Trail riders with a single chainring need one set of rear gears that climbs steep ground and still pedals at speed. They want an eleven-speed bicycle cassette that is light, sheds mud and shifts under power. Workshops want it to go on and come off as one piece.

We will sell 200,000 a year. Factory cost should be 40 euros or less. We are a drivetrain maker with machining, press and assembly shops, and regular suppliers of castings, forgings, mouldings, wire parts, heat treatment and coatings.

Distances run forwards from the hub driver's shoulder, towards the frame.

| Subject | Target or limit |
|---|---|
| Gears | Eleven, 10 to 42 teeth, to suit our derailleur; no step over 25% |
| Mass | 460 g at most |
| Load | 80 kg rider standing on one 175 mm crank, 32-tooth chainring; no permanent bending in any gear |
| Shifting | Starts within one wheel turn |
| Life | 8,000 km, with timely chain changes |
| Corrosion | 96 h salt spray without red rust, chain-worn flanks excepted |
| Chain | Pitch 12.7 mm, rollers 7.7 mm, 2.2 mm inside, 5.5 mm over pins, plates 5.6 mm high at the waist |
| Gear spacing | 3.9 mm, set by the shifter |
| Driver splines | Nine at 40°, 6 mm wide, 34.5 mm over a 32.2 mm root, 5.4 mm long |
| Driver front | M32 x 1 thread ending at 13.7 mm; 30.7 mm neck to 17.5 mm; 26 mm nose from 22.5 to 27 mm |
| Frame | At 40.6 mm; the chain must clear it |
| Spokes | Room behind the shoulder grows from nothing at 20 mm radius to 6 mm at 60 mm and beyond, chain included |
| Tool | Twelve splines, 23.4 mm over them, 2 mm wide; enters 7 mm from the small end; 40 N m |

---

**What the rider and the driver dictate**

1. **Pull.** 80 kg × 9.81 × 175 mm / 64.8 mm (the chainring's pitch radius) gives 2,100 N in the chain. On the 42, at 85 mm radius, that is 178 N m.

2. **Tooth counts.** I choose 10, 12, 14, 16, 18, 21, 24, 28, 32, 36 and 42. The largest step is 10 to 12, 20%.

3. **One sprocket grips the driver.** Two sheets at 3.9 mm spacing need 5.6 mm of spline, and there is 5.4. The 10's roller seats lie on a 33.3 mm circle, inside the 34.5 mm splines. So the 42 drives the hub and carries the other ten.

**A hollow cone within 460 g**

4. **Open rings, joined by pins.** Eleven solid discs of 1.7 mm steel with 32.4 mm bores weigh about 1.07 kg (800 cm² × 0.17 cm × 7.85). A cone milled in one piece needs a 7.4 kg bar (172 mm across, 40.7 mm long), which the cost aim rules out. I blank thin rings and fix each to its neighbours with short pins. Mud falls through.

5. **Sheet of 1.7 mm.** It leaves 0.5 mm inside the chain. A running chain clears the next sprocket by 3.9 − 0.85 − 2.75 = 0.3 mm; 2 mm sheet would halve that.

6. **A 3 mm dish in the 42.** The stack is 40.7 mm high. Built flat from the shoulder it would reach the frame. Dished, its front stands at 37.7 mm, and the chain on the 10 reaches 39.6 mm.

**Teeth that hold the chain, then let it go**

7. **Hardened C45 steel throughout.** Aluminium would lighten the large sprockets but wear too fast for 8,000 km. Few teeth are wrapped on the 10, 12 and 14, so their loaded flanks lean only 14° and the rollers do not climb them.

8. **Shift lanes.** Coined recesses, at most 0.3 mm deep, let the link plates pass. Skew bevels help the chain off most sprockets. Each pattern repeats at least twice a turn, so a crossing place comes within half a turn.

**Passing the pull from ring to ring**

9. **Ring pattern.** From the 36 to the 16, a wavy band carries the teeth, and an inner ring 2.3 mm wide carries eyes for the next smaller sprocket's pins. Bridges 2.3 mm wide join the two. Pins stand under the teeth, clear of the recesses.

10. **73 hardened pins, from the 32 to the 16.** The 21 has the fewest, nine. Torque gives each 2,100 × 42.6 / 37.3 / 9 = 267 N, and the pull adds 233 N where the two line up. With flexible bands I estimate 655 N on the worst pin. A 2.2 mm long collar sets the gap. It is 3.4 mm across, to stay below the chain plates.

11. **32 rivets at the 14, 12 and 10.** A side push on the teeth pries hardest on these small pin circles, so both ends are flared and the joint does not rely on friction. Their collars are 3.2 mm. The 10's rivets stand on a 29.9 mm circle, where the collars clear the chain plates by 19.54 − 2.8 − 14.95 − 1.6 = 0.19 mm. On a 30.2 mm circle they would clear by only 0.04 mm, and the rollers can sink 0.05 mm into their seats.

12. **18 end pins at the 36.** The end sprocket and the finished cone are both stiff, so their hole patterns cannot flex into line. The tails enter 2.7 mm holes with room to spare, then are spread into tapers from behind. This needs softer steel.

13. **End sprocket.** Its arms lean so that driving compresses them, and torque travels mostly as thrust. A collar uses the full spline length: 178 N m / 16.7 mm / 9 = 1,180 N a flank, on about 5.3 mm², is 220 MPa. Flat sheet would put about 660 MPa on the driver.

**Clamping from the small end**

14. **Captive lock tube.** The driver's thread ends 24 mm behind the cassette's front, beyond a tool that enters 7 mm. A tube brings the splines forward, and its rear face clamps the 42's hub. In 7075-T6 it weighs about 19 g; in steel it would be about 52 g. Four millimetres of thread engage.

15. **Acetal bush.** In the 10, the small end bears on the tube with about 2,100 × 34.2 / 26.4 = 2,700 N. The 14's hard edge would groove the aluminium, so a bush sits between. On the seat it sees 2,700 / (32.4 × 1.7) = 49 MPa on average. The peak is about 4/π times that, 62 MPa, against a yield of about 65, and acetal creeps. Whether it keeps its shape is still to be worked out; it may need a wider seat. Its lip also lets the unscrewing tube lift the cone off.

**Making 200,000 a year**

- **Ten smaller sprockets:** blanked with spare metal and coined; then trimmed and pierced, because coining spreads the edge. Holes are shaved, and the steel is hardened to 48 HRC, zinc plated and passivated black. Plating steel this hard can embrittle it with hydrogen, so a baking step has to be specified. Windows have 0.9 mm corners for the punches.
- **End sprocket:** also dished and collared before trimming, then broached. The slope is gentle and the pin holes lie in flat metal.
- **Pins, end pins, rivets:** cold headed from stainless wire; collars stay under twice the wire's diameter. Pins are type 420, hardened; the others are half-hard 304.
- **Bush:** moulded, with walls of 1.2 to 1.25 mm.
- **Lock tube:** turned from drawn tube, broached and anodised. The splines run out into a wider bore.
- **Bought in:** strip, wire, tube, plastic and grease. There are no catalogue parts.

**Closing the cone**

1. Press a row of pins into the 36, then press on the 32. Continue ring by ring to the 16. A keyed fixture sets the timing, since the 10, with its evenly spaced rivets, would also enter turned.
2. Stand rivets in the 16, add the 14 and set both ends. Repeat for the 12 and the 10.
3. Turn the cone over. Press in the end pins, then the bush.
4. Drop in the greased tube.
5. Lower the 42 over the tails, centre it on a mandrel and spread the tails. This traps bush and tube.
6. Check run-out, spacing and free turning.

**Check against the brief**

| Target | Verdict |
|---|---|
| Gears, steps | Met: eleven, 10 to 42; 20% at most |
| Mass | About 417 g as drawn, by estimate, against 460. Not yet shown for the final design: deeper bands and thicker end pins add mass, which must be summed again, then weighed |
| Load, shared over the wrapped teeth | Missed. Bands reach an estimated 1,085 MPa against a yield of 1,340, but the worst end pin in the 36 may pass its yield at the skin. The end pins need thicker shanks, sized to keep the worst one below yield even with the whole pull on one tooth, and wider holes in the 36 and the 42. Their collars must widen too, and still clear the chain plates. The size has to be worked out from the way the pins share that pull. The plates leave the collars only 72.58 − 2.8 − 67.8 − 1.7 = 0.28 mm to grow outwards, so the pins may have to move in, and the 42's arms with them. The 10's rivets, of the same soft steel, each take 2,100 × 20.5 / 14.95 / 10 = 288 N from torque and up to 210 N from the pull; their bending isn't worked out yet |
| Load on one tooth (worn chain, shift under power) | Missed: a seat edge in an up lane starts to yield from an estimated 1,150 N. The bands must be deepened under the up lanes until one tooth carries 2,100 N; the depth has to be worked out, and takes some of the 43 g left under the mass limit |
| Shifting | Crossing places within half a turn; action to be tested |
| Life, corrosion | To be tested, once the fatigue of bands and end pins under repeated pulls has been calculated |
| Chain, spacing | Spacing met, 3.9 mm. Roller seats met, 3.9 mm radius for rollers of 3.85. Plates to be checked: the 10's rivet collars leave them 0.19 mm, and the pin collars 0.11 mm or more (on the 18: 36.01 at mid-link − 2.8 − 33.1). The rollers can sink 3.9 − 3.85 = 0.05 mm into their seats. That leaves 0.14 mm at the 10 and 0.06 mm at the 18 for the chain's own play, which has to be measured |
| Driver | Met: 6.1 mm grooves, 34.6 mm over them; 26.05 mm nose bore |
| Frame, spokes | Met: chain 1.0 mm from the frame, and 4.9 mm behind the shoulder |
| Tool, 40 N m | Entry met, 10 mm of spline; torque to be tested, about 67 MPa shear in the tube |
| One piece, mud | Met: tube captive with 0.6 mm play; rings open |
| Cost | Not costed, so 40 euros isn't shown; parts and assembly must be priced before release. Pressing, heading and moulding serve it |

Trade-offs I accept:

- Slim bands save mass, but leave an estimated margin of only 1.2 on the rated pull, and only while the teeth share it. The miss on one tooth is not accepted.
- End pins must be soft enough to spread.
- Pressed pins hold by friction, so first samples need push-out tests.
- The tool's size leaves only 1.1 mm of metal between the 12's bore and its rivet holes (0.9 mm at the countersinks), and 0.5 mm of tube wall at the rim.
- Some bushes may sit loose, though trapped.
- The chain will wear the black off the flanks.

The model below still has the shallow bands under the up lanes and the thin end pins. I will not release it until both are put right.

design.py (build123d, millimetres) builds the pieces and their assembly, and ends with product, the parts list, where each made piece names the folder of its shop programs. Its other words: bodies: what moves as one, the first standing still; joins: how the copies of a body hold; joints: a tree, each at 0 in the pose drawn; order: each copy with the way it comes from, and how far; show: about six seconds of the product at work; set: formed after fitting; tube: a soft hose that may be pinched shut; part_of: the larger machine; yearly: how many are made in a year; spec: the ratings, loads, sizes and flows of such a product; turn: leaves its place by turning.

FILE: design.py
"""Pinned 11-speed bicycle cassette, 10 to 42 teeth, lying on its largest sprocket. It is driven clockwise."""
from collections import namedtuple
from math import cos, degrees, dist, pi, radians, sin, tan

from build123d import *


SPROCKET_STEEL = "steel C45"
TUBE_ALLOY, BUSH_PLASTIC = "aluminium 7075-T6", "acetal (POM)"
PIN_STEEL, RIVET_STEEL = "stainless steel 420", "stainless steel 304"  # the pins are hardened; the wire of rivets and end pins is drawn half hard

# Stack
SHEET = 1.7
SPACING = 3.9  # 11-speed standard
GAP = SPACING - SHEET

# Teeth, for a 1/2 x 11/128 inch chain with 7.7 mm rollers
CHAIN_PITCH = 12.7
CHAIN_PULL = 2100  # N: a rider of 80 kg who stands on a 175 mm crank with a 32-tooth chainring
SEAT_R = 3.9
TIP, TIP_R = 1.3, 0.9  # height above the line between two rollers; corner radius
BEVEL_LENGTH, BEVEL_DEPTH = 2, 0.4  # coined on both faces
FORMS = {  # leading flank and loaded flank in degrees, and how much the tooth is shortened
    "o": (22, 22, 0),  # ordinary
    "n": (28, 26, 0),  # narrow
    "w": (17, 14, 0),  # wide
    "s": (19, 16, 0.6),  # short
    "f": (40, 14, 0),  # fin
    "h": (22, 14, 0),  # holding: few teeth are wrapped on the small sprockets, and the rollers must not climb them
    "k": (28, 14, 0),  # holding and narrow
}

# Wavy band, bridges, inner ring and eyes of a ring sprocket
CORNER_R = 0.9  # of every window
CREST, CREST_R = 4.2, 2  # the wave that the centres of these corners follow: depth under the pitch circle, radius
TROUGH, TROUGH_R = 8.1, 6
DEEPER = {36: 0.45, 32: 0.45, 28: 0.8, 24: 0.45, 21: 0.45}  # a deeper wave widens the band where its spans are long
WEB = 2.3
EYE_R = 2.9
LEAST_CORE = 0.3  # mm2: a window with a smaller core is left solid

# Shift lanes; corners are (along the pitch circle, out from it), from the middle of a tooth
RECESS = 0.3  # half of it in a ring's down lanes, where the band is slimmest
UP_LANE = [(2.4, 3), (2.4, -7), (15, -7), (21, -3), (21, 3)]
DOWN_LANE = [(-2, 3), (-3, -3), (-5, -7), (-9, -7), (-10.5, -2.6), (-18, -2.6), (-18, 3)]
GATE = [(5, 1.2), (-5, -3.4), (-5, 5), (5, 5)]  # a skew bevel on the tooth before a down lane, which lets the chain slide off
GATE_RAMP, GATE_DEPTH = 1.5, 0.8
END_UP_LANE = [(-4, 3), (-2.3, 0.3), (6.8, -5), (6.8, -10), (-3, -12), (-5.8, -11), (-13, -6.6), (-14.7, -4.2), (-19, -2.5), (-19, 3)]
END_DOWN_LANE = [(25, 3), (30, -9.5), (36.5, -10), (40, -7.5), (34.5, 3)]
END_RAMP = 3.3  # the slope that leads into this down lane
END_LEDGE = [(32, 3), (37, -9), (48.5, -3.6), (45, 3)]  # and the half-deep step that leads out of it

# A sprocket's pattern repeats round it; its tooth 0 stands at the angle "first", and teeth count anticlockwise.
# forms: a letter a tooth. up, down: the teeth at which lanes start. gates, pins: the teeth with a skew bevel, and with a pin under them.
Sprocket = namedtuple("Sprocket", "first forms up down gates pin_circle pins bridges")
SPROCKETS = {
    42: Sprocket(26.4, "wwwwnos", [0], [0], [], 0, [], []),
    36: Sprocket(55.3, "fnnnoowon" * 2, [0, 9], [6, 15], [4, 13, 14], 135.6, range(0, 18, 2), range(0, 180, 20)),
    32: Sprocket(45, "fnnonooo", [0], [6], [], 119.6, [0, 2, 4, 6], [0, 22.5, 45, 67.5]),
    28: Sprocket(33.6, "woonnwo" * 2, [0, 7], [6, 13], [4, 11], 103.4, [3, 5, 7, 9, 11, 13], [17, 39, 64, 90, 116, 141, 167]),
    24: Sprocket(50.6, "wooonsow", [0], [6], [4], 87.2, [0, 2, 4, 6], [0, 18, 48, 78, 89, 108]),
    21: Sprocket(34.7, "wofnnoo", [0], [6], [4], 74.6, [2, 4, 6], [0, 22, 56, 88, 103]),
    18: Sprocket(77, "wnfnnnoow", [0], [6], [4], 62.8, [0, 2, 4, 6, 8], range(0, 180, 40)),
    16: Sprocket(56.5, "wofofnow", [0], [], [4, 5], 54.6, [0, 2, 3, 4, 5, 6, 7], [0, 67.5]),
    14: Sprocket(32.3, "hhfhhkh", [0], [], [4], 46.4, [0, 2, 3, 4, 5, 6], [40]),
    12: Sprocket(7, "hhkhhh", [0], [], [4], 38.2, [0, 2, 3, 4, 5], [105]),
    10: Sprocket(48.1, "fhhhh", [], [], [], 29.9, range(5), []),
}
TEETH = list(SPROCKETS)
END, SMALLEST = TEETH[0], TEETH[-1]
WAVY_LANES = (32, 28, 24)  # on the others the band stays full under an up lane
MOVED_PIN = {(36, 10): (64.3, 98.2), (32, 0): (59.8, -0.5), (24, 0): (43, 0)}  # radius, degrees from tooth 0: off a lane, and keying an even row
RIVETED = (14, 12, 10)
BORES = {10: 25, 12: 25.2, 14: 32.4}  # the 12 keeps the bush in; the 14 seats it, and lets the punches through to the 10's rivets

# End sprocket
DISH, DISH_OUTER_R, DISH_INNER_R = 3, 60, 24  # brings the teeth nearer the spokes
END_WINDOWS = [  # corners as (radius, degrees from tooth 0, corner radius)
    [(76.5, -27.3, 4), (77, -20.5, 30), (76.5, -13.3, 3), (66, -15.2, 6), (53, -31, 1.2)],
    [(76.6, -2.4, 5), (76.6, 8, 2.5), (64, 3.6, 10), (30, -32.5, 2), (47.5, -31.5, 4), (65, -8.6, 6)],
    [(76.5, 14, 5), (77, 19.5, 30), (76.5, 26.3, 3), (24, 7, 3), (24, -31, 3), (65, 10.6, 10)],
]
HUB_D, HUB_BORE, HUB_TOP = 36, 32.2, 8.4  # a closed collar, as long as the driver's splines
HUB_BEND, HUB_MOUTH = 0.8, 1.5  # radii at its foot, outside and inside, as restruck
SPLINES, SPLINE_W, SPLINE_D, SPLINE_ROOT_D = 9, 6.1, 34.6, 32.4  # a side fit on the XD driver's splines, 6 wide, 34.5 over a root of 32.2

# Pins and rivets
HOLE_D = 2.5
ROOT_R = 0.1  # under a collar
Mouth = namedtuple("Mouth", "width angle")  # of a hole: a cone so wide all round, with this angle at its point
LEAD = Mouth(ROOT_R, 90)  # leads the pin in and clears this radius
SHANK_D = 2.46  # as headed: less metal than a plated hole holds
PIN_D = 2.54  # over the crests of the straight knurl that is rolled up from it; the knurl is drawn plain
PIN_LENGTH = SPACING + SHEET
PIN_BEVEL = 0.2
PIN_COLLAR_D, RIVET_COLLAR_D = 3.4, 3.2  # they set the gap, and stay under the 5.6 mm waist of the chain's plates
FLARE = Mouth(0.2, 90)
DIMPLE_D, DIMPLE_FLOOR_D, DIMPLE_DEPTH = 1.5, 1, 0.4

# End pins: the end sprocket and the finished cone are both stiff, so the tails have room in their holes until they are set
TAIL_D, END_HOLE_D = 2.5, 2.7
TAPER = Mouth(0.2, 25)  # coined from the back, through half the sheet: the tail is spread into it and keeps no play
END_DIMPLE_D, END_DIMPLE_DEPTH = 1.9, 1.1  # its metal fills the taper

# Bush: pressed into the 14 until its lip meets the 12; it carries the small end of the cone on the lock tube
BUSH_SEAT, JOURNAL_D = 14, 29.8
BUSH_D, BUSH_BORE = BORES[BUSH_SEAT] + 0.1, JOURNAL_D + 0.2  # as moulded; the seat closes its bore to 0.1 of play
BUSH_LENGTH, BUSH_LIP, BUSH_LIP_BORE = 6, 1.2, 26  # the tube's shoulder stands behind the lip
BUSH_Z = TEETH.index(12) * SPACING - BUSH_LENGTH

# Lock tube; heights are from its rear face, which clamps the end sprocket to the driver's shoulder
TUBE_Z = DISH + SHEET
TUBE_LENGTH = TEETH.index(SMALLEST) * SPACING + SHEET - TUBE_Z  # it ends flush with the smallest sprocket
END_PLAY = 0.6
SHOULDER = BUSH_Z + BUSH_LENGTH - BUSH_LIP - END_PLAY - TUBE_Z
FLANGE_D, FLANGE_TO = 41, 4
BARREL_D, BARREL_FROM, BARREL_TO = 35, 9, 17.5
JOURNAL_FROM = 22.5
FRONT_D, FRONT_TO, RIM_D = BORES[12] - 0.3, 33, BORES[10] - 0.4  # the 12 and the 10 stay clear under load
SKIRT_D, SKIRT_TO = HUB_D + 0.4, 4  # clears the collar
THREAD_D, THREAD_PITCH = 32, 1  # the XD driver's M32 x 1
THREAD_FROM, THREAD_TO = 8, 13  # so far in that the splines are 2 mm in mesh before the thread bites
RELIEF_D, RELIEF_TO = 32.4, 15.5
NECK_D, NECK_TO = 31, 16.5  # clears the driver's 30.7 mm neck
NOSE_D, NOSE_FROM, NOSE_TO = 26.05, 21.5, 26  # centres on the driver's 26 mm nose
TOOL_SPLINES, TOOL_W, TOOL_D, TOOL_ROOT_D, TOOL_ANGLE = 12, 2.2, 23.6, 22.4, 8  # for the 23.4 mm cassette tool
EDGE = 0.3
TUBE_OUTSIDE = [
    (FLANGE_D, 0), (FLANGE_D, FLANGE_TO), (BARREL_D, BARREL_FROM), (BARREL_D, BARREL_TO), (JOURNAL_D, JOURNAL_FROM),
    (JOURNAL_D, SHOULDER - EDGE), (JOURNAL_D - 2 * EDGE, SHOULDER), (FRONT_D, SHOULDER), (FRONT_D, FRONT_TO),
    (RIM_D, FRONT_TO + EDGE), (RIM_D, TUBE_LENGTH)]
TUBE_INSIDE = [
    (SKIRT_D + 2 * HUB_BEND, 0), (SKIRT_D, HUB_BEND), (SKIRT_D, SKIRT_TO), (THREAD_D, THREAD_FROM), (THREAD_D, THREAD_TO),
    (RELIEF_D, THREAD_TO), (RELIEF_D, RELIEF_TO), (NECK_D, RELIEF_TO), (NECK_D, NECK_TO), (NOSE_D, NOSE_FROM), (NOSE_D, NOSE_TO),
    (TOOL_ROOT_D, NOSE_TO), (TOOL_ROOT_D, TUBE_LENGTH - EDGE), (TOOL_ROOT_D + 2 * EDGE, TUBE_LENGTH)]


def polar(r, angle):
    return r * cos(radians(angle)), r * sin(radians(angle))


def pitch_r(teeth):
    return CHAIN_PITCH / 2 / sin(pi / teeth)


def tip_r(teeth):
    return CHAIN_PITCH / 2 / tan(pi / teeth) + TIP


def smaller(teeth):
    return TEETH[TEETH.index(teeth) + 1]


def level(teeth):
    return TEETH.index(teeth) * SPACING


def repeats(teeth):
    """The angles at which a sprocket's pattern starts."""
    s = SPROCKETS[teeth]
    return [s.first + 360 / teeth * k for k in range(0, teeth, len(s.forms))]


def outer_holes(teeth):
    """For the pins to the next larger sprocket."""
    s = SPROCKETS[teeth]
    places = [MOVED_PIN.get((teeth, k), (s.pin_circle / 2, 360 / teeth * k)) for k in s.pins]
    return [polar(r, start + angle) for start in repeats(teeth) for r, angle in places]


def inner_holes(teeth):
    """For the pins from the next smaller sprocket."""
    return [] if teeth == SMALLEST else outer_holes(smaller(teeth))


def hole_d(teeth):
    return END_HOLE_D if teeth == END else HOLE_D


def countersinks(teeth):
    """As (place, the way it faces, mouth): a seat for each end that is set, then a lead-in on the side where each pin or rivet enters."""
    riveted_inside = teeth != SMALLEST and smaller(teeth) in RIVETED
    rows = [(outer_holes(teeth) * (teeth in RIVETED), 1, FLARE), (inner_holes(teeth) * riveted_inside, -1, FLARE),
            (inner_holes(teeth) * (teeth == END), -1, TAPER), (outer_holes(teeth), -1, LEAD), (inner_holes(teeth), 1, LEAD)]
    return [((x, y, SHEET if way > 0 else 0), way, mouth) for holes, way, mouth in rows for x, y in holes]


def rounded(corners):
    """The face within corners (x, y, radius)."""
    with BuildSketch() as shape:
        Polygon([c[:2] for c in corners], align=None)
        for radius in sorted({c[2] for c in corners} - {0}):
            spots = [c[:2] for c in corners if c[2] == radius]
            fillet([v for v in shape.vertices() if any(dist((v.X, v.Y), p) < 1e-6 for p in spots)], radius)
    return shape.face()


def tooth_corners(teeth):
    """Two tip corners a tooth, then the corner in which its flank and the next one hold a roller seat."""
    s, step, corners = SPROCKETS[teeth], 360 / teeth, []
    forms = [FORMS[s.forms[k % len(s.forms)]] for k in range(teeth + 1)]
    for k in range(teeth):
        (leading, loaded, cut), following, angle = forms[k], forms[k + 1][0], s.first + k * step
        for side, flank in ((-1, radians(leading)), (1, radians(loaded))):
            half = CHAIN_PITCH / 2 - SEAT_R / cos(flank) - (TIP - cut) * tan(flank)
            tip = Vector(tip_r(teeth) - cut, side * half).rotate(Axis.Z, angle)
            corners.append((tip.X, tip.Y, TIP_R))
        roller = Vector(polar(pitch_r(teeth), angle + step / 2))
        seat = roller - polar(SEAT_R / sin(radians(loaded + following + step) / 2), angle + (step + following - loaded) / 2)
        corners.append((seat.X, seat.Y, SEAT_R))
    return corners


def lanes(teeth, corners, starts, z=0):
    """The faces of the shift lanes that start at these teeth."""
    r = pitch_r(teeth)
    angles = [start + 360 / teeth * k for start in repeats(teeth) for k in starts]
    return [Face(Wire.make_polygon([(*polar(r + out, a + degrees(along / r)), z) for along, out in corners])) for a in angles]


def windows(teeth):
    """The openings between band and inner ring: their cores, grown by the corner radius."""
    s, step, r = SPROCKETS[teeth], 360 / teeth, pitch_r(teeth)
    if teeth == END:
        return [rounded([(*polar(at, start + a), radius) for at, a, radius in w]) for start in repeats(END) for w in END_WINDOWS]
    if teeth == SMALLEST:
        return []
    wave = [(*polar(r - depth - DEEPER.get(teeth, 0), s.first + (k + shift) * step), radius)
            for k in range(teeth) for depth, shift, radius in ((CREST, 0, CREST_R), (TROUGH, 0.5, TROUGH_R))]
    with BuildSketch() as cores:
        add(rounded(wave))
        Circle(SPROCKETS[smaller(teeth)].pin_circle / 2 + WEB / 2 + CORNER_R, mode=Mode.SUBTRACT)
        with Locations(outer_holes(teeth) + inner_holes(teeth)):
            Circle(EYE_R + CORNER_R, mode=Mode.SUBTRACT)
        for p in outer_holes(teeth):  # eyes that nearly touch are bridged
            for q in inner_holes(teeth):
                if 2 * EYE_R < dist(p, q) < 2 * (EYE_R + CORNER_R):
                    with Locations((Vector(p) + q) / 2):
                        Circle(WEB / 2 + CORNER_R, mode=Mode.SUBTRACT)
        with Locations([Rot(Z=start + a) for start in repeats(teeth) for a in s.bridges]):
            Rectangle(r, WEB + 2 * CORNER_R, align=(Align.MIN, Align.CENTER), mode=Mode.SUBTRACT)
        if teeth not in WAVY_LANES:
            add(lanes(teeth, UP_LANE, s.up), mode=Mode.SUBTRACT)
    return [Face(core.outer_wire().offset_2d(CORNER_R)) for core in cores.faces() if core.area > LEAST_CORE]


def splined(count, width, outer_d, root_d):
    """A bore with straight-sided grooves."""
    with BuildSketch() as section:
        Circle(root_d / 2)
        with PolarLocations(root_d / 2, count):
            Rectangle(2 * (outer_d - root_d), width)
        Circle(outer_d / 2, mode=Mode.INTERSECT)
    return section.face()


def bore(teeth):
    """Splined in the end sprocket, round in the three smallest, and round the eyes in the rest."""
    if teeth == END:
        return splined(SPLINES, SPLINE_W, SPLINE_D, SPLINE_ROOT_D)
    if teeth in BORES:
        return Face(Wire.make_circle(BORES[teeth] / 2))
    with BuildSketch() as core:
        Circle(SPROCKETS[smaller(teeth)].pin_circle / 2 - WEB / 2 - CORNER_R)
        with Locations(inner_holes(teeth)):
            Circle(EYE_R + CORNER_R, mode=Mode.SUBTRACT)
    return Face(core.face().outer_wire().offset_2d(CORNER_R))


def faces_of(teeth):
    """Back and front face as corners (radius, height, corner radius), from the middle out past the bevelled tips."""
    back, front = [(0, 0, 0)], [(0, SHEET, 0)]
    if teeth == END:
        back = [(HUB_BORE / 2, HUB_TOP, 0), (HUB_BORE / 2, DISH, HUB_MOUTH), (DISH_INNER_R, DISH, 0), (DISH_OUTER_R, 0, 0)]
        front = [(HUB_D / 2, HUB_TOP, 0), (HUB_D / 2, TUBE_Z, HUB_BEND), (DISH_INNER_R, TUBE_Z, 0), (DISH_OUTER_R, SHEET, 0)]
    start, end, thinning = tip_r(teeth) - BEVEL_LENGTH, tip_r(teeth) + BEVEL_LENGTH / 2, 1.5 * BEVEL_DEPTH
    return back + [(start, 0, 0), (end, thinning, 0)], front + [(start, SHEET, 0), (end, SHEET - thinning, 0)]


def recesses(teeth):
    """What the coining punch presses out of the front face: lanes whose walls slope at 45 degrees, and the gates."""
    s = SPROCKETS[teeth]
    kinds = [(UP_LANE, UP_LANE, s.up, RECESS), (DOWN_LANE, DOWN_LANE, s.down, RECESS / 2)]
    if teeth == END:
        ramped = [(along - END_RAMP, out) for along, out in END_DOWN_LANE[:2]] + END_DOWN_LANE[2:]
        kinds = [(END_UP_LANE, END_UP_LANE, s.up, RECESS), (ramped, END_DOWN_LANE, s.down, RECESS), (END_LEDGE, END_LEDGE, s.down, RECESS / 2)]
    kinds += [(GATE, [(along, out + GATE_RAMP) for along, out in GATE[:2]] + GATE[2:], s.gates, GATE_DEPTH)]
    return [Solid.make_loft([top.outer_wire(), low.outer_wire().offset_2d(-depth, Kind.INTERSECTION)], ruled=True)
            for mouth, floor, starts, depth in kinds
            for top, low in zip(lanes(teeth, mouth, starts, SHEET), lanes(teeth, floor, starts, SHEET - depth))]


def make_sprocket(teeth):
    back, front = faces_of(teeth)
    with BuildPart() as sprocket:
        with BuildSketch():
            add(rounded(tooth_corners(teeth)))
            add(windows(teeth) + [bore(teeth)], mode=Mode.SUBTRACT)
        extrude(amount=HUB_TOP)
        with BuildSketch(Plane.XZ):
            add(rounded(back + front[::-1]))
        revolve(mode=Mode.INTERSECT)
        if SPROCKETS[teeth].up:
            add(recesses(teeth), mode=Mode.SUBTRACT)
        for kind in (FLARE, TAPER, LEAD):
            if mouths := [Plane(place, z_dir=(0, 0, way)) for place, way, mouth in countersinks(teeth) if mouth == kind]:
                with Locations(mouths):
                    CounterSinkHole(hole_d(teeth) / 2, hole_d(teeth) / 2 + kind.width, SHEET, counter_sink_angle=kind.angle)
    return sprocket.part


def make_pin(front_d=PIN_D, back_d=PIN_D, collar_d=PIN_COLLAR_D):
    with BuildPart() as pin:
        for shank_d, side in ((front_d, Align.MIN), (back_d, Align.MAX)):
            Cylinder(shank_d / 2, PIN_LENGTH / 2, align=(Align.CENTER, Align.CENTER, side))
        chamfer([e for e in pin.edges().filter_by(GeomType.CIRCLE) if abs(e.arc_center.Z) > GAP], PIN_BEVEL)
        Cylinder(collar_d / 2, GAP)
        fillet([e for e in pin.edges().filter_by(GeomType.CIRCLE) if e.radius < collar_d / 2 and abs(e.arc_center.Z) < GAP], ROOT_R)
    return pin.part


def make_rivet():
    """A soft pin, as set: a punch has dimpled each end, swelled it to fill its hole and flared it into the countersink."""
    end = PIN_LENGTH / 2
    with BuildPart() as rivet:
        add(make_pin(HOLE_D, HOLE_D, RIVET_COLLAR_D))
        for side in (Rot(), Rot(X=180)):
            with Locations(side * Pos(Z=end - FLARE.width / 2)):
                Cone(HOLE_D / 2, HOLE_D / 2 + FLARE.width, FLARE.width)
            with Locations(side * Pos(Z=end - DIMPLE_DEPTH / 2)):
                Cone(DIMPLE_FLOOR_D / 2, DIMPLE_D / 2, DIMPLE_DEPTH, mode=Mode.SUBTRACT)
    return rivet.part


def taper_cone(small_d):
    """The cone that fills a taper, from the end sprocket's back face up to this diameter."""
    r = END_HOLE_D / 2 + TAPER.width
    return Solid.make_cone(r, small_d / 2, (r - small_d / 2) / tan(radians(TAPER.angle / 2)))


def make_end_pin():
    """Knurled and flat-ended in the 36. Its tail is as set: a punch has dimpled it and spread it into the end sprocket's taper."""
    with BuildPart() as pin:
        add(make_pin(PIN_D, TAIL_D))
        with Locations(Pos(Z=-PIN_LENGTH / 2)):
            add(taper_cone(TAIL_D))
        with Locations(Pos(Z=(END_DIMPLE_DEPTH - PIN_LENGTH) / 2)):
            Cone(END_DIMPLE_D / 2, DIMPLE_FLOOR_D / 2, END_DIMPLE_DEPTH, mode=Mode.SUBTRACT)
    return pin.part


def make_bush():
    with BuildPart() as bush:
        Cylinder(BUSH_D / 2, BUSH_LENGTH, align=(Align.CENTER, Align.CENTER, Align.MIN))
        chamfer(bush.edges().sort_by(Axis.Z)[-1], 2 * EDGE)
        with Locations(Plane.XY.reverse()):
            CounterBoreHole(BUSH_LIP_BORE / 2, BUSH_BORE / 2, BUSH_LENGTH - BUSH_LIP)
        chamfer(bush.edges().group_by(Axis.Z)[0].sort_by(SortBy.RADIUS)[0], EDGE)
    return bush.part


def make_lock_tube():
    with BuildPart() as tube:
        with BuildSketch(Plane.XZ):
            Polygon([(d / 2, z) for d, z in TUBE_OUTSIDE + TUBE_INSIDE[::-1]], align=None)
        revolve()
        with BuildSketch(Plane.XY.offset(TUBE_LENGTH)):
            add(splined(TOOL_SPLINES, TOOL_W, TOOL_D, TOOL_ROOT_D))
        extrude(amount=NOSE_TO - TUBE_LENGTH, mode=Mode.SUBTRACT)
    return tube.part


# Each pin or rivet: the sprocket under whose tooth it stands, and its place
KIND = {teeth: "Rivet" if teeth in RIVETED else "End pin" if teeth == smaller(END) else "Pin" for teeth in TEETH}
PLACES = {kind: [(teeth, Pos(x, y, level(teeth) - GAP / 2)) for teeth in TEETH if KIND[teeth] == kind for x, y in outer_holes(teeth)]
          for kind in KIND.values()}

if __name__ == "__main__":
    end_pin, pin, rivet = make_end_pin(), make_pin(), make_rivet()
    assembly = Compound(children=[
        Pos(Z=level(42)) * make_sprocket(42),  # Sprocket 42T-1
        Pos(Z=level(36)) * make_sprocket(36),  # Sprocket 36T-1
        Pos(Z=level(32)) * make_sprocket(32),  # Sprocket 32T-1
        Pos(Z=level(28)) * make_sprocket(28),  # Sprocket 28T-1
        Pos(Z=level(24)) * make_sprocket(24),  # Sprocket 24T-1
        Pos(Z=level(21)) * make_sprocket(21),  # Sprocket 21T-1
        Pos(Z=level(18)) * make_sprocket(18),  # Sprocket 18T-1
        Pos(Z=level(16)) * make_sprocket(16),  # Sprocket 16T-1
        Pos(Z=level(14)) * make_sprocket(14),  # Sprocket 14T-1
        Pos(Z=level(12)) * make_sprocket(12),  # Sprocket 12T-1
        Pos(Z=level(10)) * make_sprocket(10),  # Sprocket 10T-1
        *[place * end_pin for _, place in PLACES["End pin"]],  # End pin
        *[place * pin for _, place in PLACES["Pin"]],  # Pin
        *[place * rivet for _, place in PLACES["Rivet"]],  # Rivet
        Pos(Z=BUSH_Z) * make_bush(),  # Bush-1
        Pos(Z=TUBE_Z) * Rot(Z=TOOL_ANGLE) * make_lock_tube(),  # Lock tube-1
    ])

# The cone is built up from the 36, one joint at a time: the ram finds each row open from above, and the anvil reaches it through the
# hollow cone. A row of rivets is set from both ends before the next sprocket covers it. The end sprocket shuts bush and tube in:
# it drops over the end pins' tails, and a mandrel through hub and tube centres it while they are set.
COPY = {teeth: f"Sprocket {teeth}T-1" for teeth in TEETH}
ROWS = {teeth: [f"{kind}-{k}" for k, (under, _) in enumerate(PLACES[kind], 1) if under == teeth] for teeth, kind in KIND.items()}
joins = [[copy, COPY[teeth], "stake" if row in RIVETED or teeth == END else "press"]
         for larger, row in zip(TEETH, TEETH[1:]) for teeth in (larger, row) for copy in ROWS[row]]
from_front = [copies for teeth in TEETH[2:] for copies in (ROWS[teeth], [COPY[teeth]])]
from_behind = [ROWS[36], ["Bush-1"], ["Lock tube-1"], [COPY[END]]]

product = {
    "name": "11-speed bicycle cassette, 10-42",
    "yearly": 200000,
    "part_of": "bicycle rear hub",
    "pieces": {  # the sprockets are zinc plated, and their black is its passivation
        **{f"Sprocket {teeth}T": {"folder": f"sprocket_{teeth}", "material": SPROCKET_STEEL, "finish": "blackened steel"} for teeth in TEETH},
        "End pin": {"folder": "end_pin", "material": RIVET_STEEL, "finish": "stainless steel", "set": True},
        "Pin": {"folder": "pin", "material": PIN_STEEL, "finish": "stainless steel"},
        "Rivet": {"folder": "rivet", "material": RIVET_STEEL, "finish": "stainless steel", "set": True},
        "Bush": {"folder": "bush", "material": BUSH_PLASTIC, "finish": "black plastic"},
        "Lock tube": {"folder": "lock_tube", "material": TUBE_ALLOY, "finish": "black anodised", "inside": "aluminium",
                      "threads": [{"male": False, "d": THREAD_D, "pitch": THREAD_PITCH, "from": [0, 0, THREAD_FROM], "to": [0, 0, THREAD_TO]}]},
    },
    "bodies": {"tube": ["Lock tube-1"], "cone": [*COPY.values(), *sum(ROWS.values(), []), "Bush-1"]},
    "joins": joins + [["Bush-1", COPY[BUSH_SEAT], "press"]],
    # The joint is the free turn by which the tube is screwed on. In riding the tube is tight on the hub's driver,
    # and driver, tube and cone turn as one; here the tube stands still
    "joints": [
        {"name": "turn", "type": "hinge", "on": "tube", "moves": "cone", "at": [0, 0, level(BUSH_SEAT)], "axis": [0, 0, -1]},
    ],
    "order": [{"put": [COPY[36]]}] + [{"put": copies, "from": [0, 0, way], "travel": 45}
                                      for way, steps in ((1, from_front), (-1, from_behind)) for copies in steps],
    "show": [{"move": {"turn": 720}, "seconds": 6, "steady": True}],
    "spec": {
        "size": [2 * tip_r(END), 2 * tip_r(END), 41], "grams": 417, "use": "bicycle, outdoor",
        "mates": [["Lock tube-1", f"M{THREAD_D}x{THREAD_PITCH}"]],
        "loads": [{"on": COPY[teeth], "newtons": CHAIN_PULL, "way": [1, 0, 0], "at": [0, pitch_r(teeth) - SEAT_R, level(teeth) + SHEET / 2]}
                  for teeth in (42, 24, 10)],
    },
}
